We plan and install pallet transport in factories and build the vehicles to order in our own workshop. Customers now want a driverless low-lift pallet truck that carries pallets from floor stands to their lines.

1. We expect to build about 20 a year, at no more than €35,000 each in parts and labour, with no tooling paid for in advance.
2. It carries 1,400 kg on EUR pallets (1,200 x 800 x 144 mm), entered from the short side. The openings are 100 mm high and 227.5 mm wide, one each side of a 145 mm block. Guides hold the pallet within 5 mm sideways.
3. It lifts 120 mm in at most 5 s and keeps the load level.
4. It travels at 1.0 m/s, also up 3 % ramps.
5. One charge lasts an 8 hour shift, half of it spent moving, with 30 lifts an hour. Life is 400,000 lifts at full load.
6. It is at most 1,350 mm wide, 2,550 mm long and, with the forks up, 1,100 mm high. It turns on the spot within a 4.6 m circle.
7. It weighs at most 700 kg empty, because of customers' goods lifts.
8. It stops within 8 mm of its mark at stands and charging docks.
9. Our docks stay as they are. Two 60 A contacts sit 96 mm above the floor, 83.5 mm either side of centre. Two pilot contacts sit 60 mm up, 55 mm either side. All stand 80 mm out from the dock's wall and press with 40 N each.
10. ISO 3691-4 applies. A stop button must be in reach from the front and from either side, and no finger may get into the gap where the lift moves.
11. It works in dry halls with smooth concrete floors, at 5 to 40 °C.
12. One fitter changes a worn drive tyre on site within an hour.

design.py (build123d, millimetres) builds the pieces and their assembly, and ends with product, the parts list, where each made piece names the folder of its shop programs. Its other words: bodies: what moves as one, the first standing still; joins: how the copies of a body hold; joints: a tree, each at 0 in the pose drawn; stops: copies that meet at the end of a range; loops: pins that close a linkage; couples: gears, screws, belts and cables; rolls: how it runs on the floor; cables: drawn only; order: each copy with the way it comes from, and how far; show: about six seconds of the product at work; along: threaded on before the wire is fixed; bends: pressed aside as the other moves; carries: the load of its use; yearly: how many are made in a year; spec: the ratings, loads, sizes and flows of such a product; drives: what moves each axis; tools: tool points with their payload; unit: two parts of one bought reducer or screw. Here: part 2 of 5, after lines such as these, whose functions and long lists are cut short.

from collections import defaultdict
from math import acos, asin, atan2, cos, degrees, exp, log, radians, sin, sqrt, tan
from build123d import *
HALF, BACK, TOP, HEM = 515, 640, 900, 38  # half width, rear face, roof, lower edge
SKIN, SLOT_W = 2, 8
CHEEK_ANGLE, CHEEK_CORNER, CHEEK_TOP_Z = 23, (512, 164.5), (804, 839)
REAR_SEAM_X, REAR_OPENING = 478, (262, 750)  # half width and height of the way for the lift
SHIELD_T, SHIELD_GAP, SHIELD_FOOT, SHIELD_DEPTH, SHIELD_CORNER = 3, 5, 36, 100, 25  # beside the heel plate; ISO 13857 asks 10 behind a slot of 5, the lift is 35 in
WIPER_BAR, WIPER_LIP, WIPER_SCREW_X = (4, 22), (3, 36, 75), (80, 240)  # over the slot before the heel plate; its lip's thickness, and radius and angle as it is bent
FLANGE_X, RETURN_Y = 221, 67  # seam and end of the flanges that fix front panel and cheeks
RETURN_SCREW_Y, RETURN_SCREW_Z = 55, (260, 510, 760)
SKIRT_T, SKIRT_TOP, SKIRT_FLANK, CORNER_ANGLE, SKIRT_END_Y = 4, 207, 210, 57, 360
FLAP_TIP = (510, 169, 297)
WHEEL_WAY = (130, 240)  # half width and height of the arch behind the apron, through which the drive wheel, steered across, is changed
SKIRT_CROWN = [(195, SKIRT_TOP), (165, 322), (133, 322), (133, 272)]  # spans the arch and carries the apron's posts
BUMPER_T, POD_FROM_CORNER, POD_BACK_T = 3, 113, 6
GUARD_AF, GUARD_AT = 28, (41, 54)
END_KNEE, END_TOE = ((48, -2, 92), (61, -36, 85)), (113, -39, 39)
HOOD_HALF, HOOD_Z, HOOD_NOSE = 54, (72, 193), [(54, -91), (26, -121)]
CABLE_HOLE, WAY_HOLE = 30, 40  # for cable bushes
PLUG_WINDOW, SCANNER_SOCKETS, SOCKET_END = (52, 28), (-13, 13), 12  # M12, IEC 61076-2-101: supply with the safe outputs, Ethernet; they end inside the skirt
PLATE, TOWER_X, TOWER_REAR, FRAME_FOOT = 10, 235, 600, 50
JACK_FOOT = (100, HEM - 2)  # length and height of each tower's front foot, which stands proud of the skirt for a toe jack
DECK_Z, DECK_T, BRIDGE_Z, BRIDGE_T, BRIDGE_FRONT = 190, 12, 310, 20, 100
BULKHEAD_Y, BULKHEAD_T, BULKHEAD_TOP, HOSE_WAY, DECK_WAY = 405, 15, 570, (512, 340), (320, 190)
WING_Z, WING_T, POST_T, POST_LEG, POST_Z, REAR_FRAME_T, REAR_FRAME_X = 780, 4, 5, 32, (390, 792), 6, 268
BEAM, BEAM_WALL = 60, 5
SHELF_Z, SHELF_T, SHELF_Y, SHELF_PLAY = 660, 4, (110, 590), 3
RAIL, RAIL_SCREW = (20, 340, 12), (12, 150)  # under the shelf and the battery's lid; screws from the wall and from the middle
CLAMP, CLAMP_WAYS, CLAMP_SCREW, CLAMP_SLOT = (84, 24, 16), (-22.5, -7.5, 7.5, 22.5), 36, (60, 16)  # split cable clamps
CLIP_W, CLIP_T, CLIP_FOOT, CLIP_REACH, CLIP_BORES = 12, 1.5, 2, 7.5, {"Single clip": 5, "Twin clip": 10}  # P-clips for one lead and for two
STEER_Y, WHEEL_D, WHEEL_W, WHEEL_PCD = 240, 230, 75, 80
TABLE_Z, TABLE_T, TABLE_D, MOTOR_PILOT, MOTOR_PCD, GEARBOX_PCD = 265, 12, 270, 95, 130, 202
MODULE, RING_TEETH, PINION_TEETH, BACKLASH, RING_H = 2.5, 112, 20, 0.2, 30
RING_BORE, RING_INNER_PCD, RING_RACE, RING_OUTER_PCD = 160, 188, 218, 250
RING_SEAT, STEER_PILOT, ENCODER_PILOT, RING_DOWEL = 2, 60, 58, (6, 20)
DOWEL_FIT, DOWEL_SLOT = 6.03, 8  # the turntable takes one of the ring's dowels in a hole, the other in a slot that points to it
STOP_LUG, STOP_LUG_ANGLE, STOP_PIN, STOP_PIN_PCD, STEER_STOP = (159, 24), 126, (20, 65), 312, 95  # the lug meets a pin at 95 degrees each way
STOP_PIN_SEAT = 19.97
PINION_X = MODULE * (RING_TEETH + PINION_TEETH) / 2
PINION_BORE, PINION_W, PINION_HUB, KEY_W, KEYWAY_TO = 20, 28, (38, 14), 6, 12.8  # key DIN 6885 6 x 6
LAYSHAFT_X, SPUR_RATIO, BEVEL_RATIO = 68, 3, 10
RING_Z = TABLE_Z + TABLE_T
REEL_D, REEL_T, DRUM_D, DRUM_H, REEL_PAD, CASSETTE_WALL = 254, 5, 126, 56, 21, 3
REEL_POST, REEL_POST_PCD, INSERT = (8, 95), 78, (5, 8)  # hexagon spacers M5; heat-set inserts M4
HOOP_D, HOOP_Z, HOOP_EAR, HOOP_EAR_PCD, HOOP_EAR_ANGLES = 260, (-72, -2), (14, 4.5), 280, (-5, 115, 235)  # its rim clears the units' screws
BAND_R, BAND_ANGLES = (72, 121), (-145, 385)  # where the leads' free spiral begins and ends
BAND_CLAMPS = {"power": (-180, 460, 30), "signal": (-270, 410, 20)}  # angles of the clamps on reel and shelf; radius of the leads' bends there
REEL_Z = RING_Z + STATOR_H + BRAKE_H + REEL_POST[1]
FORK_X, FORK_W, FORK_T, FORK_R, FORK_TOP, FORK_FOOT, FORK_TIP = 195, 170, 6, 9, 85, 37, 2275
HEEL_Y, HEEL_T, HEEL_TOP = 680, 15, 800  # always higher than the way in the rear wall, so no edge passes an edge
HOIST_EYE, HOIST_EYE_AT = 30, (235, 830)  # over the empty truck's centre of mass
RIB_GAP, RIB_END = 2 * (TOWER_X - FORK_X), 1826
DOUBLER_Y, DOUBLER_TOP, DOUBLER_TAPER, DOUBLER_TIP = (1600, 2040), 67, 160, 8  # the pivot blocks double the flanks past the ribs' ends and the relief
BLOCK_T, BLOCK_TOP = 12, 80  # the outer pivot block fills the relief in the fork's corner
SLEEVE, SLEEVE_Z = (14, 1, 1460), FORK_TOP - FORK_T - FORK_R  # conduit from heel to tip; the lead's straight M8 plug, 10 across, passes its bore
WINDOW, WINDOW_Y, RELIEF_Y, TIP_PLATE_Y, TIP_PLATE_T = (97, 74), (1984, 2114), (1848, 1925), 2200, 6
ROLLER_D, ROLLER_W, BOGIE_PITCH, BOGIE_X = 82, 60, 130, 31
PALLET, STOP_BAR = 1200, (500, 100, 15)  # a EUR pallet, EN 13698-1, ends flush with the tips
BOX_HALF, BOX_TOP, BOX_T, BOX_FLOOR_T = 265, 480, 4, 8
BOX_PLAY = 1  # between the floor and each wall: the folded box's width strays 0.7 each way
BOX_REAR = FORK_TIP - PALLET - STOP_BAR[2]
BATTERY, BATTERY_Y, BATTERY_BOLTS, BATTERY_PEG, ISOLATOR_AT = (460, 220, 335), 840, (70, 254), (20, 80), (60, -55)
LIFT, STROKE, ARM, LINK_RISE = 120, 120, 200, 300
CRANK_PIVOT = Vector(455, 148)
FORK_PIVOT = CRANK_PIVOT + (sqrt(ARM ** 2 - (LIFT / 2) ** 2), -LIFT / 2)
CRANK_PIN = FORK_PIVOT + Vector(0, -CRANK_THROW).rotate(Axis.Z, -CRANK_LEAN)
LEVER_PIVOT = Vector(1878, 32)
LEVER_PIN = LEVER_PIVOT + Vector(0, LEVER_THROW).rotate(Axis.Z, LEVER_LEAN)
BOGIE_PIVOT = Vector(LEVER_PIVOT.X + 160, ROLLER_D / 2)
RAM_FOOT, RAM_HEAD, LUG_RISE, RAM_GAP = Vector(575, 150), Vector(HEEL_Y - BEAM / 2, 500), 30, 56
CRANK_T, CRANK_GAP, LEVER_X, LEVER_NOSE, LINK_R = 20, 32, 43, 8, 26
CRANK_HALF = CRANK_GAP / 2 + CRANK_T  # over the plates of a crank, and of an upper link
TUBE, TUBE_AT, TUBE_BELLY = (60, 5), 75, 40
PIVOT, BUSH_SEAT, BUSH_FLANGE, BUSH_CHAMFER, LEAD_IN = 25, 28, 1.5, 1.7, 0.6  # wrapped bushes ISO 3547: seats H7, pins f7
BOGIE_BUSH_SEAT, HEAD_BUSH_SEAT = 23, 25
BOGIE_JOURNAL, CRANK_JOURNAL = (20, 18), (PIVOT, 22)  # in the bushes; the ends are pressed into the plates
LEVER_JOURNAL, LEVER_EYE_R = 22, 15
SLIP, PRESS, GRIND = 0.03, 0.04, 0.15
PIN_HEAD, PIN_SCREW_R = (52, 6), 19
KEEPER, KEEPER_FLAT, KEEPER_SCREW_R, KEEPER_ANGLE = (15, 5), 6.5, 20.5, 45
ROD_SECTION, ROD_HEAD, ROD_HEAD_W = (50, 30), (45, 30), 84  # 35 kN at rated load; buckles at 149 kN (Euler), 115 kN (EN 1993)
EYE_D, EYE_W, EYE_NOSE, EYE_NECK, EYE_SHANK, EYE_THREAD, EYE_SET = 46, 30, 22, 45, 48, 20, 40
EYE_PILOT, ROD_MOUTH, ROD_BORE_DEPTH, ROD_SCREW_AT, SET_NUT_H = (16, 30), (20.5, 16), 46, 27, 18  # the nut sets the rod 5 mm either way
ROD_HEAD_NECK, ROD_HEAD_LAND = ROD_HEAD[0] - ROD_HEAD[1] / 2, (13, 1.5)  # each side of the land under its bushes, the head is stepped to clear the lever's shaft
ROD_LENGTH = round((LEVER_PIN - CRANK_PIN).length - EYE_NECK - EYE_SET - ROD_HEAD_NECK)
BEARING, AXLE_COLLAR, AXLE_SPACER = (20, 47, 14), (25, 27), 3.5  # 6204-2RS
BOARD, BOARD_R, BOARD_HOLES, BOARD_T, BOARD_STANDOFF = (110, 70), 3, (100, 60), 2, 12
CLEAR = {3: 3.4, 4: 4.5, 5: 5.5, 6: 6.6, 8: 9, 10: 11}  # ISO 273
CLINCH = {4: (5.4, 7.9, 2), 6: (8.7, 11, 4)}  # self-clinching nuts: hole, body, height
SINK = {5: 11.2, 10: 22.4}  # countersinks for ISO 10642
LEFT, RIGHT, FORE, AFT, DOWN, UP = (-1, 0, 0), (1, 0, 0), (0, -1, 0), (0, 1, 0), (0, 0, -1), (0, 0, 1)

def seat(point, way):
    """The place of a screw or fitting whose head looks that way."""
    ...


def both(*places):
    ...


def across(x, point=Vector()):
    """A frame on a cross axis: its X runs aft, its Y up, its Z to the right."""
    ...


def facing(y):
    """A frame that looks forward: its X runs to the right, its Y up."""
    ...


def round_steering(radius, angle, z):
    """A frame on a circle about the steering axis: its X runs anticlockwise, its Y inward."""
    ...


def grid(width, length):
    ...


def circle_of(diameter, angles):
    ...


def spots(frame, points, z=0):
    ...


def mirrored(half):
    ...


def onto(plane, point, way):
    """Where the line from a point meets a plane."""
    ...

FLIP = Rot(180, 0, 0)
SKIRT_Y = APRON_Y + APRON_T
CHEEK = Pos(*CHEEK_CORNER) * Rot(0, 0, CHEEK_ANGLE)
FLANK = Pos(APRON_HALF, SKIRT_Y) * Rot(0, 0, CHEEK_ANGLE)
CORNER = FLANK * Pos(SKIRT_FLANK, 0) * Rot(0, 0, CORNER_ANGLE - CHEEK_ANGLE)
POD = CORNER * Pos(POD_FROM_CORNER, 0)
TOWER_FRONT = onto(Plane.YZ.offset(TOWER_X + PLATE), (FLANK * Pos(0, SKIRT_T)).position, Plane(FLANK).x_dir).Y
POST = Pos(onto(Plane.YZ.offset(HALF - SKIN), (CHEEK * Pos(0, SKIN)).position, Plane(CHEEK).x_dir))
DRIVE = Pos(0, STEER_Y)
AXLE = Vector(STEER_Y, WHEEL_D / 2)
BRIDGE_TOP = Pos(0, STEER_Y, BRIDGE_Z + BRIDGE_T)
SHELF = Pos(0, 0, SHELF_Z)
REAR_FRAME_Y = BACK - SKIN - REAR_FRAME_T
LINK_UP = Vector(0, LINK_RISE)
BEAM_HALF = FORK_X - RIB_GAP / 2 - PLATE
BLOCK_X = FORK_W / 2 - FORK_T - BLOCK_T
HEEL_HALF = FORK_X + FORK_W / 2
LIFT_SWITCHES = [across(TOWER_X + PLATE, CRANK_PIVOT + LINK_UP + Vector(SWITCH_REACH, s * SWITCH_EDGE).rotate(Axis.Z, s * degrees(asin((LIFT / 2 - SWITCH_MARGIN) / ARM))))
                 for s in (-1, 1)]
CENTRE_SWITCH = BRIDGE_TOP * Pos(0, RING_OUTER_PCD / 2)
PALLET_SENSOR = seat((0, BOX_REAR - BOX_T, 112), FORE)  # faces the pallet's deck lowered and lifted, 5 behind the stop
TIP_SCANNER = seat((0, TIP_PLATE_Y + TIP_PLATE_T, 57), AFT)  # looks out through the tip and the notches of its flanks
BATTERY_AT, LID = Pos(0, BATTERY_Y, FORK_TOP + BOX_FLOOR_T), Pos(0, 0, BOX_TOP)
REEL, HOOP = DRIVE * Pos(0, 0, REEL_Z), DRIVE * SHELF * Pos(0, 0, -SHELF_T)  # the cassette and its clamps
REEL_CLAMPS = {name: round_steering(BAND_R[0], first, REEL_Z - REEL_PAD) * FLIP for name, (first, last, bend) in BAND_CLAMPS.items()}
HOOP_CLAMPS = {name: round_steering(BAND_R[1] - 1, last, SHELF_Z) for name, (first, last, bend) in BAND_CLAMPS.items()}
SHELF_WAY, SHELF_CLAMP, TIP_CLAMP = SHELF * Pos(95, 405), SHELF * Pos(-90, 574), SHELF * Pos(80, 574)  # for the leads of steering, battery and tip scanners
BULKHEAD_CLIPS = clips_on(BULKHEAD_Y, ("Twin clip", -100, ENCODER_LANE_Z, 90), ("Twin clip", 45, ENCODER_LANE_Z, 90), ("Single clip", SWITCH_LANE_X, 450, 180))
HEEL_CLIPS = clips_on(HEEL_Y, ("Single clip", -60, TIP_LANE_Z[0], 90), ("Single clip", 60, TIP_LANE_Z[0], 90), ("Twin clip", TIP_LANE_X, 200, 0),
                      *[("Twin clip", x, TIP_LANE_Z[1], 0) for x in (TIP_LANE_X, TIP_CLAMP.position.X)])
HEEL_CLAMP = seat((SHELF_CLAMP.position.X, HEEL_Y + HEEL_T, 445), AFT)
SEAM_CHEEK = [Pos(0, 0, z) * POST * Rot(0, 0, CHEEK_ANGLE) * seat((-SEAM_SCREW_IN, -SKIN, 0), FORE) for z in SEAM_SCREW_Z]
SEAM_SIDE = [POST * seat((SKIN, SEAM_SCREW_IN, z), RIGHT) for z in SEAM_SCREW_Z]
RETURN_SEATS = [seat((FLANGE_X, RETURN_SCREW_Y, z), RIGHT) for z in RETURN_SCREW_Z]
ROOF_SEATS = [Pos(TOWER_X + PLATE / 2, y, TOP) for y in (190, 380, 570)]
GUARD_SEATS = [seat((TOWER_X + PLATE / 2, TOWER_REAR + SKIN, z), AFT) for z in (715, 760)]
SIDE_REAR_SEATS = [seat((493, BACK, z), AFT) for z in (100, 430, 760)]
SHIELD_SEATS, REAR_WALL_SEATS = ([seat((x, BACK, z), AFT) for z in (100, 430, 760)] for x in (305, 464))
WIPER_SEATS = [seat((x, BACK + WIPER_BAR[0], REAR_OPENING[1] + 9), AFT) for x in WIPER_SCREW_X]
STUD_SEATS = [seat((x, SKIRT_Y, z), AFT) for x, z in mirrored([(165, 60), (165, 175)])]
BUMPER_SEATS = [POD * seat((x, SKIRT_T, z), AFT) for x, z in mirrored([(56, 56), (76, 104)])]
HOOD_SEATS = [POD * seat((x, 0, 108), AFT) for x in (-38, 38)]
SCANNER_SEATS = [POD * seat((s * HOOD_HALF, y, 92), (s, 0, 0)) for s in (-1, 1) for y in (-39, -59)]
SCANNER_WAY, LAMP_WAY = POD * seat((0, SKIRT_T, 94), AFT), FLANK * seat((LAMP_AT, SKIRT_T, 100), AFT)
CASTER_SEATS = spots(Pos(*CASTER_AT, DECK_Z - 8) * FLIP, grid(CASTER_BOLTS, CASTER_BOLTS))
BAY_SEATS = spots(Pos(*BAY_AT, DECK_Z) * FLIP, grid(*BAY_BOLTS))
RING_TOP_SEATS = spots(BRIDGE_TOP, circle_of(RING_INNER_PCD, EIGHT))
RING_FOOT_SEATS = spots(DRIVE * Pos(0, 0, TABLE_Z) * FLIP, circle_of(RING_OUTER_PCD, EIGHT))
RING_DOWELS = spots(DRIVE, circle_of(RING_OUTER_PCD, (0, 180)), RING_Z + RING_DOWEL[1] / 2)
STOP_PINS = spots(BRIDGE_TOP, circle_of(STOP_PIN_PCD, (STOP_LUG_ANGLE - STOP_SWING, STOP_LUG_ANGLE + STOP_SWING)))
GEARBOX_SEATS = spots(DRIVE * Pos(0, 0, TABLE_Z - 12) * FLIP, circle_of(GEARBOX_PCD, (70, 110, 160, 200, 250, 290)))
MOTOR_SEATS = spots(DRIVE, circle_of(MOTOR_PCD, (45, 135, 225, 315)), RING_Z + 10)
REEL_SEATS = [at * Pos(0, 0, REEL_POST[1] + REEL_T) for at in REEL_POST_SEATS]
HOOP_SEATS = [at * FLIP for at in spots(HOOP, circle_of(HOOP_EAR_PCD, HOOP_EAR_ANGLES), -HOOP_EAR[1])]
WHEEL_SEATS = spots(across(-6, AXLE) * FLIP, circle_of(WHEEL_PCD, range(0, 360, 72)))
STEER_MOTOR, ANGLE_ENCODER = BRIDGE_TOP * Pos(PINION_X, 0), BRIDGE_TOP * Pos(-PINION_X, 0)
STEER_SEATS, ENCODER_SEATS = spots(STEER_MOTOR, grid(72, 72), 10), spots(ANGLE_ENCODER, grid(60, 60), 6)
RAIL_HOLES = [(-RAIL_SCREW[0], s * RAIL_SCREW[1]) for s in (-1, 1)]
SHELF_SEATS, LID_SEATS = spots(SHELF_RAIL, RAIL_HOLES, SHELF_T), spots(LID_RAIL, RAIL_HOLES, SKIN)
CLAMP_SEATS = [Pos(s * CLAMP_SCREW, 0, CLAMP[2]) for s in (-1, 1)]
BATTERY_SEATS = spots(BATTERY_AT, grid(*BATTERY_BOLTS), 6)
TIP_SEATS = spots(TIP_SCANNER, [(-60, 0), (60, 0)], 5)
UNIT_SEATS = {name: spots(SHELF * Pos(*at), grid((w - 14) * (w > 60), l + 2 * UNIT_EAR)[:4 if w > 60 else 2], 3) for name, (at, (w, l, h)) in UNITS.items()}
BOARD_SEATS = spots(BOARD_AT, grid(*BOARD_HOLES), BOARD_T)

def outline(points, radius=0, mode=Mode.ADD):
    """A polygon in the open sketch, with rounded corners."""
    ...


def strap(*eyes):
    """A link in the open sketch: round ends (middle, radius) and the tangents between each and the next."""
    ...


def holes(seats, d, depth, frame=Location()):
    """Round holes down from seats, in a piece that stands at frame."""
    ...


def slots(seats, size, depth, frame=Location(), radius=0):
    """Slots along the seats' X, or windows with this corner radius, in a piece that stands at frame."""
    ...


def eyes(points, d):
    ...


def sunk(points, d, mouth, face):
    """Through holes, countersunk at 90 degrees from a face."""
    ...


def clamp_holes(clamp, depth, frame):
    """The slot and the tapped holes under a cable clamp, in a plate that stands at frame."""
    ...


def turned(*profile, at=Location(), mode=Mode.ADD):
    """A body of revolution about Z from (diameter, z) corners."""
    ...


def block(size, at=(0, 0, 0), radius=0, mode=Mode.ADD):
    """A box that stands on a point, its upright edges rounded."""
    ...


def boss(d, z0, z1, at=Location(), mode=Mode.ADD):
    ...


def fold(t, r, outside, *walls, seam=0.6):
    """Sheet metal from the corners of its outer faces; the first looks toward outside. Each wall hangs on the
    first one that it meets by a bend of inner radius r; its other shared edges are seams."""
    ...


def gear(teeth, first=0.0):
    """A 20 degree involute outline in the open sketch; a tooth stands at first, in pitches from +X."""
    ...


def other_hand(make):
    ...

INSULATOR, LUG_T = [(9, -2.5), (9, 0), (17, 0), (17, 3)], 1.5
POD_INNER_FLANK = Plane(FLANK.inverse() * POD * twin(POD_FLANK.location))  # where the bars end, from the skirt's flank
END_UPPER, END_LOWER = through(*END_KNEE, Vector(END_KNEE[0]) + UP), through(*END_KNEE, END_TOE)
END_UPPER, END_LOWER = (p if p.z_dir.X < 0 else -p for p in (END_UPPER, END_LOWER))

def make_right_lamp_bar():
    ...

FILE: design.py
def make_left_lamp_bar():
    return other_hand(make_right_lamp_bar)


GUARD_ENDS = (END_LOWER.offset(-BUMPER_T), POD_INNER_FLANK)


def make_right_guard_bar():
    with BuildPart() as bar:
        with BuildSketch(Plane.YZ):
            with Locations((-GUARD_AT[0], GUARD_AT[1])):
                RegularPolygon(GUARD_AF / 2, 6, major_radius=False)
        extrude(amount=400)
        split(bisect_by=GUARD_ENDS[0], keep=Keep.BOTTOM)
        split(bisect_by=GUARD_ENDS[1], keep=Keep.TOP)
    return bar.part


def make_left_guard_bar():
    return other_hand(make_right_guard_bar)


def make_right_end_plate():
    upper = [onto(END_UPPER, (0, y, z), RIGHT) for y, z in ((-20, 124), (END_KNEE[0][1], 124))]
    lower = [onto(END_LOWER, (0, y, z), RIGHT) for y, z in ((END_KNEE[0][1], 68), (-30, 38), (-51, 38), (-61, 54), (-52, 70))]
    with BuildPart() as plate:
        fold(BUMPER_T, BUMPER_T, END_LOWER.z_dir, [*END_KNEE[::-1], *lower], [*END_KNEE, *upper])
    return plate.part


def make_left_end_plate():
    return other_hand(make_right_end_plate)


def make_scanner_hood():
    back = -POD_BACK_T
    cheek = [(back, HOOD_Z[0]), (-67, HOOD_Z[0]), (-67, 106), (-44, 124), (-28, 140), (-25, 152), (-25, HOOD_Z[1] - 7), (back, HOOD_Z[1] - 7)]
    with BuildPart() as hood:
        fold(BUMPER_T, BUMPER_T, AFT, mirrored([(HOOD_HALF, back, z) for z in HOOD_Z]),
             mirrored([(x, y, HOOD_Z[1]) for x, y in ((HOOD_HALF, back), *HOOD_NOSE)]),
             *[[(s * HOOD_HALF, y, z) for y, z in cheek] for s in (1, -1)])
        holes(HOOD_SEATS, CLINCH[6][0], 14, POD)
        slots([SCANNER_WAY], PLUG_WINDOW, SKIRT_T + POD_BACK_T + BUMPER_T, POD, 4)
        holes(SCANNER_SEATS, CLEAR[4], BUMPER_T, POD)
        with BuildSketch(Plane(facing(back))):
            with Locations((-35, 146), (35, 146)):
                SlotOverall(13, 9, rotation=90)
        extrude(amount=BUMPER_T, mode=Mode.SUBTRACT)
    return hood.part


# ================================================================ Drive frame

def skirt_line(inset=0):
    """Knee, corner and end of the skirt's right half in plan, inset from its outer face."""
    knee = FLANK * Pos(inset * tan(radians(CHEEK_ANGLE / 2)), inset)
    corner = CORNER * Pos(inset * tan(radians((CORNER_ANGLE - CHEEK_ANGLE) / 2)), inset)
    return [knee.position, corner.position, onto(Plane.YZ.offset(HALF - SKIN - inset), corner.position, Plane(CORNER).x_dir)]


def make_skirt():
    knee, corner, end = ([(p.X, p.Y, z) for z in (HEM, SKIRT_TOP)] for p in skirt_line())
    flap_root = (CORNER * Pos(5, 0, SKIRT_TOP)).position
    flap_end = (Vector(end[1]) - Plane(CORNER).x_dir * 3)
    tail = [end[0], (HALF - SKIN, SKIRT_END_Y, HEM), (HALF - SKIN, SKIRT_END_Y, DECK_Z + DECK_T - 2), (*end[0][:2], DECK_Z + DECK_T - 2)]
    half = (knee + corner[::-1], corner + end[::-1], [tuple(flap_root), tuple(flap_end), FLAP_TIP], tail)
    with BuildPart() as skirt:
        fold(SKIRT_T, SKIRT_T, FORE, mirrored(knee + [(x, SKIRT_Y, z) for x, z in SKIRT_CROWN]), *[[(s * x, y, z) for x, y, z in wall] for s in (1, -1) for wall in half])
        with BuildSketch(Plane(facing(SKIRT_Y))):
            outline(mirrored([(WHEEL_WAY[0], 0), WHEEL_WAY]), 20)
        extrude(amount=-SKIRT_T, mode=Mode.SUBTRACT)
        holes([at * FLIP for at in STUD_SEATS], 8, SKIRT_T)
        holes(both(*BUMPER_SEATS), CLEAR[6], SKIRT_T)
        holes(both(*[s * Pos(0, 0, SKIRT_T) for s in HOOD_SEATS]), 14, SKIRT_T)
        holes(both(LAMP_WAY), CABLE_HOLE, SKIRT_T)
        slots(both(SCANNER_WAY), PLUG_WINDOW, SKIRT_T, radius=4)
    return skirt.part


def make_tower():
    top, frame = TOP - SKIN, across(TOWER_X)
    notch = (RAM_FOOT.X - 30, DECK_Z - 6)  # reamer and driver pass here to the cylinder's foot
    foot = [(TOWER_FRONT, JACK_FOOT[1]), (TOWER_FRONT + JACK_FOOT[0], JACK_FOOT[1]), (TOWER_FRONT + JACK_FOOT[0] + 20, FRAME_FOOT)]
    with BuildPart() as tower:
        with BuildSketch():
            outline([*foot, (510, FRAME_FOOT), (notch[0], 85), notch, (TOWER_REAR, notch[1]), (TOWER_REAR, top), (145, top), (TOWER_FRONT, 820)], 4)
            outline([(120, 695), (555, 695), (555, 862), (170, 862), (120, 805)], 20, Mode.SUBTRACT)
            outline([(120, 365), (375, 365), (375, 615), (120, 615)], 20, Mode.SUBTRACT)
            eyes([CRANK_PIVOT, CRANK_PIVOT + LINK_UP], PIVOT)
            eyes([HOSE_WAY], WAY_HOLE)
        extrude(amount=PLATE)
        holes(ROOF_SEATS + GUARD_SEATS, 5, SKIN + 16, frame)
        holes(LIFT_SWITCHES, 12, PLATE, frame)
    return tower.part


FRONT_POST = Pos(0, 0, RETURN_SCREW_Z[1])


def make_front_post():
    x, half = FLANGE_X - SKIN - POST_T, RETURN_SCREW_Z[2] - RETURN_SCREW_Z[1] + 15
    leg = lambda *end: [(x, TOWER_FRONT, -half), (*end, -half), (*end, half), (x, TOWER_FRONT, half)]
    with BuildPart() as post:
        fold(POST_T, POST_T, LEFT, leg(x, RETURN_SCREW_Y - 11), leg(TOWER_X + PLATE, TOWER_FRONT))
        holes(RETURN_SEATS, 5, SKIN + POST_T, FRONT_POST)
    return post.part


def make_rail():
    with BuildPart() as rail:
        block(RAIL, (-RAIL[0] / 2, 0, -RAIL[2]))
        holes(spots(Location(), RAIL_HOLES), 6, RAIL[2])
    return rail.part


def make_bulkhead():
    with BuildPart() as plate:
        with BuildSketch():
            outline(mirrored([(TOWER_X, FRAME_FOOT + 10), (TOWER_X, BULKHEAD_TOP)]))
            with Locations((0, 460)):
                RectangleRounded(160, 90, 25, mode=Mode.SUBTRACT)
        extrude(amount=BULKHEAD_T)
        holes([at for piece, at in BULKHEAD_CLIPS], 5, BULKHEAD_T, facing(BULKHEAD_Y + BULKHEAD_T))
    return plate.part


def make_bridge():
    with BuildPart() as plate:
        with BuildSketch():
            outline(mirrored([(TOWER_X, BRIDGE_FRONT - STEER_Y), (TOWER_X, BULKHEAD_Y - STEER_Y)]))
            eyes([(0, 0)], RING_BORE)
        extrude(amount=-BRIDGE_T)
        boss(RING_RACE, -BRIDGE_T, RING_SEAT - BRIDGE_T, mode=Mode.SUBTRACT)
        holes([STEER_MOTOR], STEER_PILOT, BRIDGE_T, BRIDGE_TOP)  # H7
        holes([ANGLE_ENCODER], ENCODER_PILOT, BRIDGE_T, BRIDGE_TOP)  # H7
        holes(STOP_PINS, STOP_PIN_SEAT, BRIDGE_T, BRIDGE_TOP)
        holes(RING_TOP_SEATS, CLEAR[10], BRIDGE_T, BRIDGE_TOP)
        holes(STEER_SEATS + ENCODER_SEATS, 6, 10 + BRIDGE_T, BRIDGE_TOP)
        holes([CENTRE_SWITCH], 12, BRIDGE_T, BRIDGE_TOP)
    return plate.part


DECK = Pos(0, 0, DECK_Z + DECK_T / 2)


def make_deck():
    knee, corner, end = skirt_line(SKIRT_T)
    inner, outer = TOWER_X + PLATE, HALF - 8
    toe = onto(Plane.YZ.offset(inner), knee, corner - knee)
    heel = onto(Plane.YZ.offset(outer), corner, end - corner)
    with BuildPart() as deck:
        with BuildSketch():
            outline([toe, corner, heel, (outer, REAR_FRAME_Y), (REAR_FRAME_X, REAR_FRAME_Y), (REAR_FRAME_X, TOWER_REAR - 10), (inner, TOWER_REAR - 10)], 6)
            eyes([DECK_WAY], WAY_HOLE)
        extrude(amount=DECK_T / 2, both=True)
        holes(CASTER_SEATS, 8, 8 + DECK_T, DECK)
        holes(BAY_SEATS, CLEAR[8], DECK_T, DECK)
    return deck.part


def pivot_eyes(*points, screw=(0, 1)):
    """Reamed eyes for flanged pins, each with the tapped hole for its screw."""
    eyes(points, PIVOT)
    eyes([p + Vector(screw) * PIN_SCREW_R for p in points], 6)


def make_frame_lug():
    front, rear, foot = BULKHEAD_Y + BULKHEAD_T, RAM_FOOT.X + BEAM / 2 + 6, RAM_FOOT.Y - LUG_RISE - BEAM - 8
    sill = RAM_FOOT.Y - LUG_RISE + 7  # reamer and driver pass over it to the cylinder's foot
    with BuildPart() as lug:
        with BuildSketch():
            outline([(front, foot), (rear, foot), (rear, sill), (RAM_FOOT.X - 27, sill), (488, 230), (488, 472), (470, 495), (front, 512)], 4)
            pivot_eyes(CRANK_PIVOT, CRANK_PIVOT + LINK_UP)
        extrude(amount=PLATE)
    return lug.part


def make_cross_beam():
    with BuildPart() as beam:
        with BuildSketch(Plane.YZ):
            RectangleRounded(BEAM, BEAM, 1.5 * BEAM_WALL)
            RectangleRounded(BEAM - 2 * BEAM_WALL, BEAM - 2 * BEAM_WALL, 0.5 * BEAM_WALL, mode=Mode.SUBTRACT)
        extrude(amount=BEAM_HALF, both=True)
        holes([Pos(100, 0, -BEAM / 2) * FLIP], 6.6, BEAM_WALL + 1)  # vent for welding
    return beam.part


def make_cylinder_lug():
    with BuildPart() as lug:
        with BuildSketch():
            outline(mirrored([(22, -LUG_RISE), (27, -12), (27, 16), (13, 30)]), 3)
            pivot_eyes(Vector())
        extrude(amount=PLATE)
    return lug.part


def make_rear_frame():
    with BuildPart() as frame:
        with BuildSketch():
            outline([(REAR_FRAME_X, FRAME_FOOT), (HALF - 8, FRAME_FOOT), (HALF - 8, 815), (REAR_FRAME_X, 815)], 6)
            outline([(330, 250), (440, 250), (440, 730), (330, 730)], 20, Mode.SUBTRACT)
        extrude(amount=REAR_FRAME_T / 2, both=True)
        holes(SIDE_REAR_SEATS + SHIELD_SEATS + REAR_WALL_SEATS, 5, 10, REAR_FRAME)
    return frame.part


REAR_FRAME = facing(REAR_FRAME_Y + REAR_FRAME_T / 2)


def make_top_wing():
    inner, outer = TOWER_X + PLATE, HALF - SKIN - POST_T
    along, start = Plane(CHEEK).x_dir, (CHEEK * Pos(0, SKIN + POST_T)).position
    front = lambda x: onto(Plane.YZ.offset(x), start, along)
    with BuildPart() as wing:
        with BuildSketch():
            outline([(inner, TOWER_FRONT + 8), (400, front(400).Y + 12), front(470), front(outer), (outer, REAR_FRAME_Y), (REAR_FRAME_X, REAR_FRAME_Y),
                     (REAR_FRAME_X, TOWER_REAR), (inner, TOWER_REAR)], 6)
            outline([(285, 135), (465, 205), (465, 595), (285, 595)], 20, Mode.SUBTRACT)
        extrude(amount=WING_T / 2, both=True)
    return wing.part


POST_FRAME = POST * Rot(0, 0, (90 + CHEEK_ANGLE) / 2)


def make_seam_post():
    tip = Vector(POST_LEG, 0).rotate(Axis.Z, (90 - CHEEK_ANGLE) / 2)
    with BuildPart() as post:
        fold(POST_T, POST_T, FORE, *[[(0, 0, POST_Z[0]), (s * tip.X, tip.Y, POST_Z[0]), (s * tip.X, tip.Y, POST_Z[1]), (0, 0, POST_Z[1])] for s in (1, -1)])
        holes(SEAM_CHEEK + SEAM_SIDE, 5, SKIN + POST_T, POST_FRAME)
    return post.part


def make_shelf():
    with BuildPart() as shelf:
        with BuildSketch():
            outline(mirrored([(TOWER_X - SHELF_PLAY, y) for y in SHELF_Y]), 6)
        extrude(amount=-SHELF_T)
        for clamp in (*HOOP_CLAMPS.values(), SHELF_CLAMP, TIP_CLAMP):
            clamp_holes(clamp, SHELF_T, SHELF)
        holes(HOOP_SEATS, 4, HOOP_EAR[1] + SHELF_T, SHELF)
        holes([SHELF_WAY], WAY_HOLE, SHELF_T, SHELF)
        holes(both(*SHELF_SEATS), CLEAR[6], SHELF_T, SHELF)
        holes([s for seats in UNIT_SEATS.values() for s in seats], 4, 3 + SHELF_T, SHELF)
        holes(BOARD_SEATS, 4.2, 20, SHELF)
    return shelf.part


def make_interface_board():
    with BuildPart() as board:
        with BuildSketch():
            RectangleRounded(*BOARD, BOARD_R)
            eyes(grid(*BOARD_HOLES), 3.2)
        extrude(amount=BOARD_T)
    return board.part


# ================================================================ Steering

TABLE, PINION = DRIVE * Pos(0, 0, RING_Z), DRIVE * Pos(PINION_X, 0, RING_Z + 1)


def make_turntable():
    with BuildPart() as table:
        with BuildSketch():
            Circle(TABLE_D / 2)
            Rectangle(*STOP_LUG, rotation=STOP_LUG_ANGLE, align=(Align.MIN, Align.CENTER))
            eyes([(0, 0)], MOTOR_PILOT)  # H7: centres motor and gearbox
        extrude(amount=-TABLE_T)
        holes(RING_FOOT_SEATS, CLEAR[10], TABLE_T, TABLE)
        holes(RING_DOWELS[:1], DOWEL_FIT, 30, TABLE)
        slots(RING_DOWELS[1:], (DOWEL_SLOT, DOWEL_FIT), 30, TABLE)
        holes(GEARBOX_SEATS, 10, 30, TABLE)
        holes(MOTOR_SEATS, 8, 30, TABLE)
    return table.part


def make_cable_reel():
    bore, top = DRUM_D - 2 * CASSETTE_WALL, REEL_T + DRUM_H
    with BuildPart() as reel:
        turned((0, 0), (REEL_D, 0), (REEL_D, REEL_T), (DRUM_D, REEL_T), (DRUM_D, top - 1), (DRUM_D - 2, top), (bore, top), (bore, REEL_T), (0, REEL_T))
        for name, clamp in REEL_CLAMPS.items():
            with BuildSketch(Plane(REEL.inverse() * clamp)):
                RectangleRounded(*CLAMP[:2], 4)
            extrude(amount=-REEL_PAD)
            slots([clamp], CLAMP_SLOT, REEL_PAD + REEL_T, REEL)
            holes([clamp * at for at in CLAMP_SEATS], INSERT[0], CLAMP[2] + INSERT[1] + 3, REEL)
        slots([round_steering(BAND_R[0] + 0.5, BAND_CLAMPS["power"][0] + 22, REEL_Z + REEL_T)], (40, 14), REEL_T - 2, REEL)  # the lowest lead bends out through this groove
        holes(REEL_SEATS, CLEAR[5], REEL_T, REEL)
    return reel.part


def make_cable_hoop():
    outside, (foot, top) = HOOP_D + 2 * CASSETTE_WALL, HOOP_Z
    with BuildPart() as hoop:
        with BuildSketch():
            for ear in circle_of(HOOP_EAR_PCD, HOOP_EAR_ANGLES):
                strap((Vector(), HOOP_EAR[0]), (Vector(ear), HOOP_EAR[0] / 2))
            Circle(HOOP_D / 2, mode=Mode.SUBTRACT)
        extrude(amount=-HOOP_EAR[1])
        turned((HOOP_D, top), (outside, top), (outside, foot), (HOOP_D + 3, foot), (HOOP_D, foot + 3))
        holes(HOOP_SEATS, CLEAR[4], HOOP_EAR[1], HOOP)
    return hoop.part


END_WASHER, PINION_END = (30, 4), PINION * Pos(0, 0, -PINION_HUB[1]) * FLIP


def make_steering_pinion():
    with BuildPart() as pinion:
        with BuildSketch():
            gear(PINION_TEETH)
        extrude(amount=PINION_W)
        boss(PINION_HUB[0], -PINION_HUB[1], 0)
        boss(PINION_BORE, -PINION_HUB[1], PINION_W, mode=Mode.SUBTRACT)
        block((KEYWAY_TO, KEY_W, PINION_HUB[1] + PINION_W), (KEYWAY_TO / 2, 0, -PINION_HUB[1]), mode=Mode.SUBTRACT)
    return pinion.part


def make_end_washer():
    return make_washer(END_WASHER, CLEAR[6])


# ================================================================ Fork frame

def make_fork():
    half, (y, z) = FORK_W / 2, tuple(LEVER_PIVOT)[:2]
    flank = [(HEEL_Y, FORK_TOP), (HEEL_Y, FORK_FOOT), (y - 32, FORK_FOOT), (y - 9, z - 18), (y + 9, z - 18), (y + 32, FORK_FOOT),
             (FORK_TIP - 10, FORK_FOOT), (FORK_TIP - 10, 46), (FORK_TIP - 24, 53), (FORK_TIP, 62), (FORK_TIP, FORK_TOP)]
    with BuildPart() as fork:
        fold(FORK_T, FORK_R, UP, mirrored([(half, HEEL_Y, FORK_TOP), (half, FORK_TIP, FORK_TOP)]), *[[(s * half, *p) for p in flank] for s in (1, -1)])
        for k, window_y in zip((-1, 1), WINDOW_Y):
            block((*WINDOW, FORK_T), (0, window_y, FORK_TOP - FORK_T), 5, Mode.SUBTRACT)
            block((2 * (half - BLOCK_X + 1), RELIEF_Y[1] - RELIEF_Y[0], 20), (k * half, sum(RELIEF_Y) / 2, FORK_TOP - 17), mode=Mode.SUBTRACT)
        with BuildSketch(Plane.YZ):
            with Locations(LEVER_PIVOT):
                Circle(PIVOT / 2 + 0.5)
            with Locations(Pos(LEVER_PIVOT) * Rot(0, 0, KEEPER_ANGLE) * Pos(KEEPER_SCREW_R / 2, 0)):
                SlotCenterToCenter(KEEPER_SCREW_R, KEEPER[0] + 1)
            with Locations((2153, 46)):
                Circle(3.5)
        extrude(amount=half, both=True, mode=Mode.SUBTRACT)
    return fork.part


def make_fork_rib():
    front, top, under = FORK_PIVOT.X - 30, RAM_HEAD.Y + LUG_RISE + BEAM + 8, FORK_TOP - FORK_T
    with BuildPart() as rib:
        with BuildSketch():
            outline([(front, 52), (front + 24, 28), (900, 28), (1000, FORK_FOOT), (RIB_END - 30, FORK_FOOT), (RIB_END, 60), (RIB_END, under),
                     (HEEL_Y, under), (HEEL_Y, top), (front - 4, top), (front - 4, top - 80), (front, top - 120)])
            pivot_eyes(FORK_PIVOT, FORK_PIVOT + LINK_UP)
            with Locations(RAM_HEAD - (0, PIN_SCREW_R / 4)):
                SlotCenterToCenter(PIN_SCREW_R / 2, 36, rotation=90, mode=Mode.SUBTRACT)  # for reamer and driver, to the cylinder's head
        extrude(amount=PLATE)
    return rib.part

def make_heel_plate():
    edge, (x, z) = HEEL_HALF, HOIST_EYE_AT
    with BuildPart() as plate:
        with BuildSketch():
            outline(mirrored([(edge - 15, FORK_TOP), (edge, FORK_TOP + 15), (edge, z), (x + 20, z + 35), (x - 20, z + 35), (x - 65, HEEL_TOP)]), 5)
            eyes(mirrored([HOIST_EYE_AT]), HOIST_EYE)
        extrude(amount=-HEEL_T)
        clamp_holes(HEEL_CLAMP, HEEL_T, facing(HEEL_Y))
        holes([at for piece, at in HEEL_CLIPS], 5, HEEL_T, facing(HEEL_Y))
    return plate.part


def make_battery_box():
    wall = lambda a, b: [(*a, FORK_TOP), (*b, FORK_TOP), (*b, BOX_TOP), (*a, BOX_TOP)]
    with BuildPart() as box:
        fold(BOX_T, BOX_T, AFT, wall((BOX_HALF, BOX_REAR), (-BOX_HALF, BOX_REAR)), *[wall((x, HEEL_Y + HEEL_T), (x, BOX_REAR)) for x in (BOX_HALF, -BOX_HALF)])
        holes([PALLET_SENSOR], 19, BOX_T)
    return box.part


def make_box_floor():
    half, front, rear = BOX_HALF - BOX_T - BOX_PLAY, HEEL_Y + HEEL_T - BATTERY_Y, BOX_REAR - BOX_T - BOX_PLAY - BATTERY_Y
    with BuildPart() as floor:
        with BuildSketch():
            outline(mirrored([(half - 8, front), (half, front + 8), (half, rear - 8), (half - 8, rear)]))
            eyes(mirrored([(BATTERY_PEG[1], 0)]), BATTERY_PEG[0] + 1)
        extrude(amount=-BOX_FLOOR_T)
        holes(BATTERY_SEATS, 8, 6 + BOX_FLOOR_T, BATTERY_AT)
    return floor.part


def make_box_lid():
    with BuildPart() as lid:
        with BuildSketch():
            outline(mirrored([(BOX_HALF, HEEL_Y + HEEL_T + 2), (BOX_HALF, BOX_REAR)]), 2 * BOX_T)
            eyes([(ISOLATOR_AT[0], BATTERY_Y + ISOLATOR_AT[1])], 56)  # the battery's isolator is turned from outside
        extrude(amount=SKIN)
        holes(both(*LID_SEATS), CLEAR[6], SKIN, LID)
    return lid.part


def make_pallet_stop():
    with BuildPart() as bar:
        with BuildSketch():
            outline(mirrored([(STOP_BAR[0] / 2, z) for z in (FORK_TOP, FORK_TOP + STOP_BAR[1])]), 5)
            eyes([(0, PALLET_SENSOR.position.Z)], 18)
        extrude(amount=-STOP_BAR[2])
    return bar.part


KEEPER_AT = Rot(0, 0, KEEPER_ANGLE) * Pos(KEEPER_SCREW_R, 0)


def pivot_block(top):
    front, rear = RELIEF_Y[0] + 2, RELIEF_Y[1] - 2
    (y, z), (start, end), tail = tuple(LEVER_PIVOT)[:2], DOUBLER_Y, min(top, DOUBLER_TOP)
    taper = [(start, tail), (start, tail - DOUBLER_TIP), (start + DOUBLER_TAPER, FORK_FOOT)]  # its weld runs out away from the flank's lower edge
    lug = [(front - 10, FORK_FOOT), (y - 9, z - 18), (y + 9, z - 18), (y + 32, FORK_FOOT)]
    corners = [*taper, *lug, (end, FORK_FOOT), (end, tail), *[(rear, tail), (rear, top), (front, top), (front, tail)] * (top > tail)]
    with BuildPart() as piece:
        with BuildSketch():
            outline([Vector(corner) - LEVER_PIVOT for corner in corners], 2)
            eyes([(0, 0)], PIVOT)
            eyes([KEEPER_AT.position], 5)
        extrude(amount=BLOCK_T)
    return piece.part


def make_pivot_block():
    return pivot_block(BLOCK_TOP)


def make_inner_pivot_block():  # the conduit runs over it and fills the relief on this side
    return pivot_block(SLEEVE_Z - SLEEVE[0] / 2 - 0.5)


def make_shaft_keeper():
    width, back = KEEPER[0], KEEPER_FLAT + 0.2 - KEEPER_SCREW_R
    with BuildPart() as keeper:
        with BuildSketch():
            Circle(width / 2)
            outline([(back, -width / 2), (0, -width / 2), (0, width / 2), (back, width / 2)])
        extrude(amount=KEEPER[1])
        sunk([Vector()], CLEAR[5], SINK[5], Pos(0, 0, KEEPER[1]))
    return keeper.part


def make_cable_sleeve():
    return solid_round([(SLEEVE[0], 0), (SLEEVE[0], SLEEVE[2])], SLEEVE[0] - 2 * SLEEVE[1])


SLEEVE_X = FORK_X - FORK_W / 2 + FORK_T + SLEEVE[0] / 2


def make_tip_plate():
    half, under = FORK_W / 2 - FORK_T, FORK_TOP - FORK_T
    with BuildPart() as plate:
        with BuildSketch():
            outline(mirrored([(half, FORK_FOOT + 2), (half, under - FORK_R), (half - FORK_R, under)]))
            eyes([(0, TIP_SCANNER.position.Z)], 18)
        extrude(amount=-TIP_PLATE_T)
        holes(TIP_SEATS, 5, 5 + TIP_PLATE_T, facing(TIP_PLATE_Y))
    return plate.part


# ================================================================ Lift linkage

SPAN = FORK_PIVOT - CRANK_PIVOT


def bush_seats(points, d, face):
    """Seats for flanged bushes, chamfered for the radius under the flange."""
    sunk(points, d, d + 2 * BUSH_CHAMFER, face)


def make_right_crank_plate():
    with BuildPart() as plate:
        with BuildSketch():
            strap((Vector(), LINK_R), (SPAN, LINK_R))
            strap((Vector(), LINK_R), (CRANK_PIN - CRANK_PIVOT, 21), (SPAN, LINK_R))
            outline([Vector(), CRANK_PIN - CRANK_PIVOT, SPAN])
            eyes([CRANK_PIN - CRANK_PIVOT], CRANK_JOURNAL[1])
        extrude(amount=CRANK_T)
        bush_seats([Vector(), SPAN], BUSH_SEAT, Pos(0, 0, CRANK_T))
        sunk([SPAN / 2], CLEAR[10], SINK[10], Pos(0, 0, CRANK_T))
    return plate.part


def make_left_crank_plate():
    with BuildPart() as plate:
        add(make_right_crank_plate())
        mirror(about=Plane.XY, mode=Mode.REPLACE)
    return plate.part


def make_link_plate():
    with BuildPart() as plate:
        with BuildSketch():
            strap((Vector(), LINK_R), (Vector(TUBE_AT, 0), TUBE_BELLY), (Vector(ARM, 0), LINK_R))
            eyes([(TUBE_AT, 0)], TUBE[0] + 0.4)
        extrude(amount=PLATE)
        bush_seats([Vector(), Vector(ARM, 0)], BUSH_SEAT, Pos(0, 0, PLATE))
    return plate.part


TUBE_HALF = FORK_X + CRANK_HALF - TUBE[1]


def make_torsion_tube():
    return solid_round([(TUBE[0], -TUBE_HALF), (TUBE[0], TUBE_HALF)], TUBE[0] - 2 * TUBE[1])


def make_lever_plate():
    nose, pin, bogie = Vector(-LEVER_NOSE, 0), LEVER_PIN - LEVER_PIVOT, BOGIE_PIVOT - LEVER_PIVOT
    with BuildPart() as plate:
        with BuildSketch():
            strap((Vector(), 19), (nose, 19), (pin, LEVER_EYE_R), (bogie, 18), (Vector(), 19))
            outline([Vector(), bogie, pin, nose])
            eyes([pin], LEVER_JOURNAL)
            eyes([bogie], BOGIE_JOURNAL[1])
        extrude(amount=CRANK_T)
        for face in (Pos(0, 0, CRANK_T), FLIP):
            bush_seats([Vector()], BUSH_SEAT, face)
    return plate.part


def make_bogie_plate():
    with BuildPart() as plate:
        with BuildSketch():
            SlotCenterToCenter(BOGIE_PITCH, 38)
        extrude(amount=PLATE)
        bush_seats([Vector()], BOGIE_BUSH_SEAT, Pos(0, 0, PLATE))
        sunk([Vector(k * BOGIE_PITCH / 2, 0) for k in (-1, 1)], CLEAR[10], SINK[10], Pos(0, 0, PLATE))
    return plate.part


def pin_profile(d, length):
    """A plain pin with a lead-in at each end."""
    return [(d - 2, -length / 2), (d, 1 - length / 2), (d, length / 2 - 1), (d - 2, length / 2)]


def stepped_profile(journal, end, half):
    """A pin that runs in bushes, with a thinner end that is pressed into each plate up to the shoulder."""
    outer = [(journal - SLIP, half - 0.3), (journal - SLIP - 0.6, half), (end + PRESS, half), (end + PRESS, half + CRANK_T - 1), (end - 2, half + CRANK_T)]
    return [(d, -z) for d, z in outer[::-1]] + outer


def flanged_profile(gap):
    """A pivot pin through two plates with this gap between them."""
    d, length = PIVOT - SLIP, gap + 2 * PLATE
    return [(d - 2, -length), (d, 1 - length), (d, 0), (PIN_HEAD[0], 0), (PIN_HEAD[0], PIN_HEAD[1] - 1), (PIN_HEAD[0] - 2, PIN_HEAD[1])]


def solid_round(profile, bore=0):
    with BuildPart() as piece:
        turned((bore, profile[0][1]), *profile, (bore, profile[-1][1]))
    return piece.part


PIVOT_PIN, CYLINDER_PIN = flanged_profile(RIB_GAP), flanged_profile(RAM_GAP)
CRANK_ROD_PIN = stepped_profile(*CRANK_JOURNAL, CRANK_GAP / 2)
LEVER_ROD_PIN = pin_profile(LEVER_JOURNAL - SLIP, 2 * (LEVER_X + CRANK_T))
BOGIE_PIN = stepped_profile(*BOGIE_JOURNAL, LEVER_X)
LEVER_SHAFT, SHAFT_STEP = pin_profile(PIVOT - SLIP, FORK_W - 2), BLOCK_X + BLOCK_T - 0.2
LINK_SPACER = pin_profile(25, CRANK_GAP)
AXLE_HALF = [(AXLE_COLLAR[0], AXLE_COLLAR[1] / 2), (BEARING[0] + 0.01, AXLE_COLLAR[1] / 2), (BEARING[0] + 0.01, BOGIE_X - 1), (BEARING[0] - 2, BOGIE_X)]  # k5
ROLLER_AXLE, AXLE_THREAD = [(d, -z) for d, z in AXLE_HALF[::-1]] + AXLE_HALF, 20
SPACER_RING, SPACER_BORE = [(26, 0), (26, AXLE_SPACER)], BEARING[0] + 0.2
PILOT_D, EYE_END = EYE_PILOT[0] - 0.06, EYE_NECK + EYE_SHANK + EYE_PILOT[1]
ROD_EYE = [(EYE_D - 8, -EYE_NOSE), (EYE_D, 4 - EYE_NOSE), (EYE_D, 16), (EYE_W - 2, 27), (EYE_W - 2, EYE_NECK - 2), (EYE_W - 6, EYE_NECK), (EYE_THREAD, EYE_NECK),
           (EYE_THREAD, EYE_NECK + EYE_SHANK - 2), (PILOT_D, EYE_NECK + EYE_SHANK), (PILOT_D, EYE_END - 1), (PILOT_D - 2, EYE_END)]


def make_flanged_pin(profile):
    with BuildPart() as pin:
        add(solid_round(profile))
        holes([Pos(0, PIN_SCREW_R, PIN_HEAD[1])], CLEAR[6], PIN_HEAD[1])
    return pin.part


def make_pivot_pin():
    return make_flanged_pin(PIVOT_PIN)


def make_cylinder_pin():
    return make_flanged_pin(CYLINDER_PIN)


def make_crank_rod_pin():
    return solid_round(CRANK_ROD_PIN)


def make_lever_rod_pin():
    return solid_round(LEVER_ROD_PIN)


def make_bogie_pin():
    return solid_round(BOGIE_PIN)


def make_lever_shaft():
    with BuildPart() as shaft:
        add(solid_round(LEVER_SHAFT))
        for z in (SHAFT_STEP, -SHAFT_STEP - PLATE):
            block((PIVOT, PIVOT, PLATE), (KEEPER_FLAT + PIVOT / 2, 0, z), mode=Mode.SUBTRACT)
    return shaft.part


def make_link_spacer():
    return solid_round(LINK_SPACER, 10)


def make_spacer_ring():
    return solid_round(SPACER_RING, SPACER_BORE)


def make_roller_axle():
    with BuildPart() as axle:
        add(solid_round(ROLLER_AXLE))
        holes([Pos(0, 0, BOGIE_X), FLIP * Pos(0, 0, BOGIE_X)], 10, AXLE_THREAD)
    return axle.part


def make_rod_eye():
    with BuildPart() as eye:
        add(solid_round(ROD_EYE))
        for s in (1, -1):
            block((10, EYE_D, EYE_NOSE + EYE_NECK), (s * (EYE_W / 2 + 5), 0, -EYE_NOSE), mode=Mode.SUBTRACT)
        sunk([Vector()], BUSH_SEAT, BUSH_SEAT + 2 * LEAD_IN, across(EYE_W / 2))
    return eye.part


ROD_SCREW = seat((0, PILOT_D / 2 + 6, ROD_SCREW_AT), AFT)


def make_push_rod():
    with BuildPart() as rod:
        block((*ROD_SECTION, ROD_LENGTH))
        for d, depth in (ROD_MOUTH, (EYE_PILOT[0], ROD_BORE_DEPTH)):
            turned((0, 0), (d, 0), (d, depth), (0, depth + 0.3 * d), mode=Mode.SUBTRACT)
        boss(6, -10, 2, ROD_SCREW, Mode.SUBTRACT)
    return rod.part


def make_rod_head():
    with BuildPart() as head:
        with BuildSketch():
            with Locations((ROD_HEAD[0] / 2 - ROD_HEAD_NECK, 0)):
                Rectangle(*ROD_HEAD)
            with Locations(*[(s * (ROD_HEAD_LAND[0] + ROD_HEAD[0]) / 2, -ROD_HEAD[1] / 2) for s in (1, -1)]):
                Rectangle(ROD_HEAD[0], 2 * ROD_HEAD_LAND[1], mode=Mode.SUBTRACT)
        extrude(amount=ROD_HEAD_W / 2, both=True)
        for face in (Location(), FLIP):
            sunk([Vector()], HEAD_BUSH_SEAT, HEAD_BUSH_SEAT + 2 * LEAD_IN, face * Pos(0, 0, ROD_HEAD_W / 2))
    return head.part


# ================================================================ Bought parts

def make_screw(standard, d, length):
    head = {"ISO4762": {3: 5.5, 4: 7, 5: 8.5, 6: 10, 8: 13, 10: 16}, "ISO7380": {4: 7.6, 5: 9.5, 6: 10.5}, "ISO10642": SINK, "ISO4026": {d: d}}[standard][d]
    crown = {"ISO4762": [(d, 0), (head, 0), (head, 0.9 * d), (0.9 * head, d)],
             "ISO7380": [(d, 0), (head, 0), (head, 0.08 * d), (0.78 * head, 0.35 * d), (0.45 * head, 0.55 * d)],
             "ISO10642": [(d, (d - head) / 2), (head, 0)], "ISO4026": [(d, 0)]}[standard]
    top = crown[-1][1]
    with BuildPart() as screw:
        turned((0, -length), (d - 1, -length), (d, 0.5 - length), *crown, (0, top))
        with BuildSketch(Plane.XY.offset(top)):
            RegularPolygon(d * (0.4 if standard == "ISO4762" else 0.28), 6, major_radius=False)
        extrude(amount=-0.4 * d, mode=Mode.SUBTRACT)
    return screw.part


def hexagon(af, z0, z1, at=Location()):
    with BuildSketch(Plane(at).offset(z0)) as plan:
        RegularPolygon(af / 2, 6, major_radius=False)
    extrude(plan.sketch, amount=z1 - z0)


def make_nut(d, af, height):
    with BuildPart() as nut:
        hexagon(af, 0, height)
        boss(d, 0, height, mode=Mode.SUBTRACT)
    return nut.part


def make_nylon_nut(d, af, height, collar):
    with BuildPart() as nut:
        add(make_nut(d, af, height))
        turned((d, height), (0.94 * af, height), (0.82 * af, collar), (d, collar))
    return nut.part


def make_flanged_bush(bore, seat_d, length):
    d, flange = seat_d + PRESS, bore + 10
    return solid_round([(d - 1, -length), (d, 1 - length), (d, -1), (d + 2, 0), (flange, 0), (flange, BUSH_FLANGE)], bore + 0.03)


def make_rod_bush(bore, seat_d, length):
    return solid_round([(seat_d - 0.6, -length), (seat_d + PRESS, 0.8 - length), (seat_d + PRESS, 0)], bore + 0.03)


def make_washer(size, bore):
    return solid_round([(size[0], 0), size], bore)


def make_dowel(d, length):
    return solid_round([(0.8 * d, 0), (d, 0.1 * d), (d, length - 0.1 * d), (0.8 * d, length)])


def make_cable_clamp():
    with BuildPart() as clamp:
        block(CLAMP, radius=4)
        holes([Pos(x, 0, CLAMP[2]) for x in CLAMP_WAYS], 12, CLAMP[2])  # the rubber inserts that grip each cable are not drawn
        holes(CLAMP_SEATS, CLEAR[4], CLAMP[2])
    return clamp.part


def clip_way(piece):
    return Pos(CLIP_REACH + CLIP_BORES[piece] / 2, 0, CLIP_T + CLIP_BORES[piece] / 2)


def make_clip(piece):
    x, _, z = clip_way(piece).position
    with BuildPart() as clip:
        with BuildSketch(Plane.XZ):
            outline([(-CLIP_W / 2, 0), (x, 0), (x, CLIP_FOOT), (-CLIP_W / 2, CLIP_FOOT)])
            with Locations((x, z)):
                Circle(z)
            eyes([(x, z)], CLIP_BORES[piece])
        extrude(amount=CLIP_W / 2, both=True)
        holes([Pos(0, 0, CLIP_FOOT)], CLEAR[5], CLIP_FOOT)
    return clip.part


def make_reel_post():
    with BuildPart() as post:
        hexagon(REEL_POST[0], 0, REEL_POST[1])
        turned((0, -8), (4, -8), (5, -7.5), (5, 0), (0, 0))
        holes([Pos(0, 0, REEL_POST[1])], 5, 10)
    return post.part


WIPER = Pos(0, BACK + WIPER_BAR[0], REAR_OPENING[1])


def make_wiper():
    """Its lip is flat when free, and reaches the heel plate all the way up."""
    (t, radius, angle), length = WIPER_LIP, 2 * (HEEL_HALF + SHIELD_GAP - 1)
    with BuildPart() as wiper:
        block((length, *WIPER_BAR), (0, -WIPER_BAR[0] / 2, 0))
        with BuildSketch(Plane.XZ):
            with Locations((0, WIPER_BAR[1] - 2)):
                Rectangle(length, t)
        revolve(axis=Axis((0, 0, WIPER_BAR[1] - 2 + radius), RIGHT), revolution_arc=angle)
        holes(both(*WIPER_SEATS), CLEAR[4], WIPER_BAR[0], WIPER)
    return wiper.part


def make_cable_bush(hole, length, bore):
    return solid_round([(hole - 1, -length), (hole + PRESS, 1 - length), (hole + PRESS, 0), (hole + 4, 0), (hole + 4, 2)], bore)


def make_clinch_nut(d):
    hole, body, height = CLINCH[d]
    return solid_round([(hole, -0.9), (hole, 0), (body, 0), (body, height)], d)


def make_cable_lug(stud, barrel, reach):
    """A crimped ring lug; its barrel points along Y."""
    ring = stud + 0.5
    with BuildPart() as lug:
        with BuildSketch():
            strap((Vector(), ring), (Vector(0, ring + 6), barrel / 2))
            eyes([(0, 0)], stud + 0.3)
        extrude(amount=LUG_T)
        block((0.6 * barrel, 4, LUG_T + barrel / 2), (0, ring + 5, 0))
        boss(barrel, ring + 3, reach, seat((0, 0, LUG_T + barrel / 2), AFT))
    return lug.part


def make_bearing_inner():
    return solid_round([(28.6, 0), (28.6, BEARING[2])], BEARING[0])


def make_bearing_outer():
    return solid_round([(BEARING[1], 0), (BEARING[1], BEARING[2])], 28.7)


def make_load_roller():
    seat_d = BEARING[1] - 0.02  # N7
    half = [(42, AXLE_COLLAR[1] / 2), (seat_d, AXLE_COLLAR[1] / 2), (seat_d, ROLLER_W / 2 - 1), (BEARING[1] + 2, ROLLER_W / 2),
            (ROLLER_D - 5, ROLLER_W / 2), (ROLLER_D, ROLLER_W / 2 - 2.5)]
    with BuildPart() as roller:
        turned(*half, *[(d, -z) for d, z in half[::-1]])
    return roller.part


def make_drive_wheel():
    w = WHEEL_W / 2
    with BuildPart() as wheel:
        turned((50.1, -6), (160, -6), (170, -w), (WHEEL_D - 10, -w), (WHEEL_D, 5 - w), (WHEEL_D, w - 5), (WHEEL_D - 10, w), (170, w), (160, 8), (50.1, 8))
        holes(WHEEL_SEATS, CLEAR[10], 14, across(0, AXLE))
    return wheel.part


HUB = across(0, Vector(0, AXLE.Y))
LAYSHAFT = Pos(LAYSHAFT_X, 0)


def make_gearbox_housing():
    with BuildPart() as housing:
        turned((0, 28), (84, 28), (100, 44), (152, 44), (160, 50), (160, 98), (140, 106), (0, 106), at=HUB)
        block((60, 76, 75), (74, 0, 165), 14)
        with BuildSketch(Plane.XY.offset(235)):
            strap((Vector(), 40), (Vector(LAYSHAFT_X, 0), 57))
        extrude(amount=20)
        boss(226, TABLE_Z - 12, TABLE_Z)
        boss(MOTOR_PILOT - 0.05, TABLE_Z, TABLE_Z + 5)
        turned((0, 28), (45.1, 28), (45.1, 56), (146, 56), (146, 94), (45.1, 94), (45.1, 100), (0, 100), at=HUB, mode=Mode.SUBTRACT)
        boss(24.1, 160, 261, LAYSHAFT, Mode.SUBTRACT)
        boss(104, 241, 257, LAYSHAFT, Mode.SUBTRACT)
        boss(36, 241, 257, mode=Mode.SUBTRACT)
        boss(30.1, 257, TABLE_Z + 5, mode=Mode.SUBTRACT)
        holes(GEARBOX_SEATS, CLEAR[10], 12, DRIVE)
    return housing.part


def make_gearbox_output():
    with BuildPart() as shaft:
        turned((0, -4), (48, -4), (50, -3), (50, 8), (104, 8), (104, 26), (45, 26), (45, 56.1), (54, 56.1), (54, 80.5), (140, 80.5), (140, 93.9), (45, 93.9), (45, 99), (0, 99))
        holes(WHEEL_SEATS, 10, 32, across(0, AXLE))
    return shaft.part
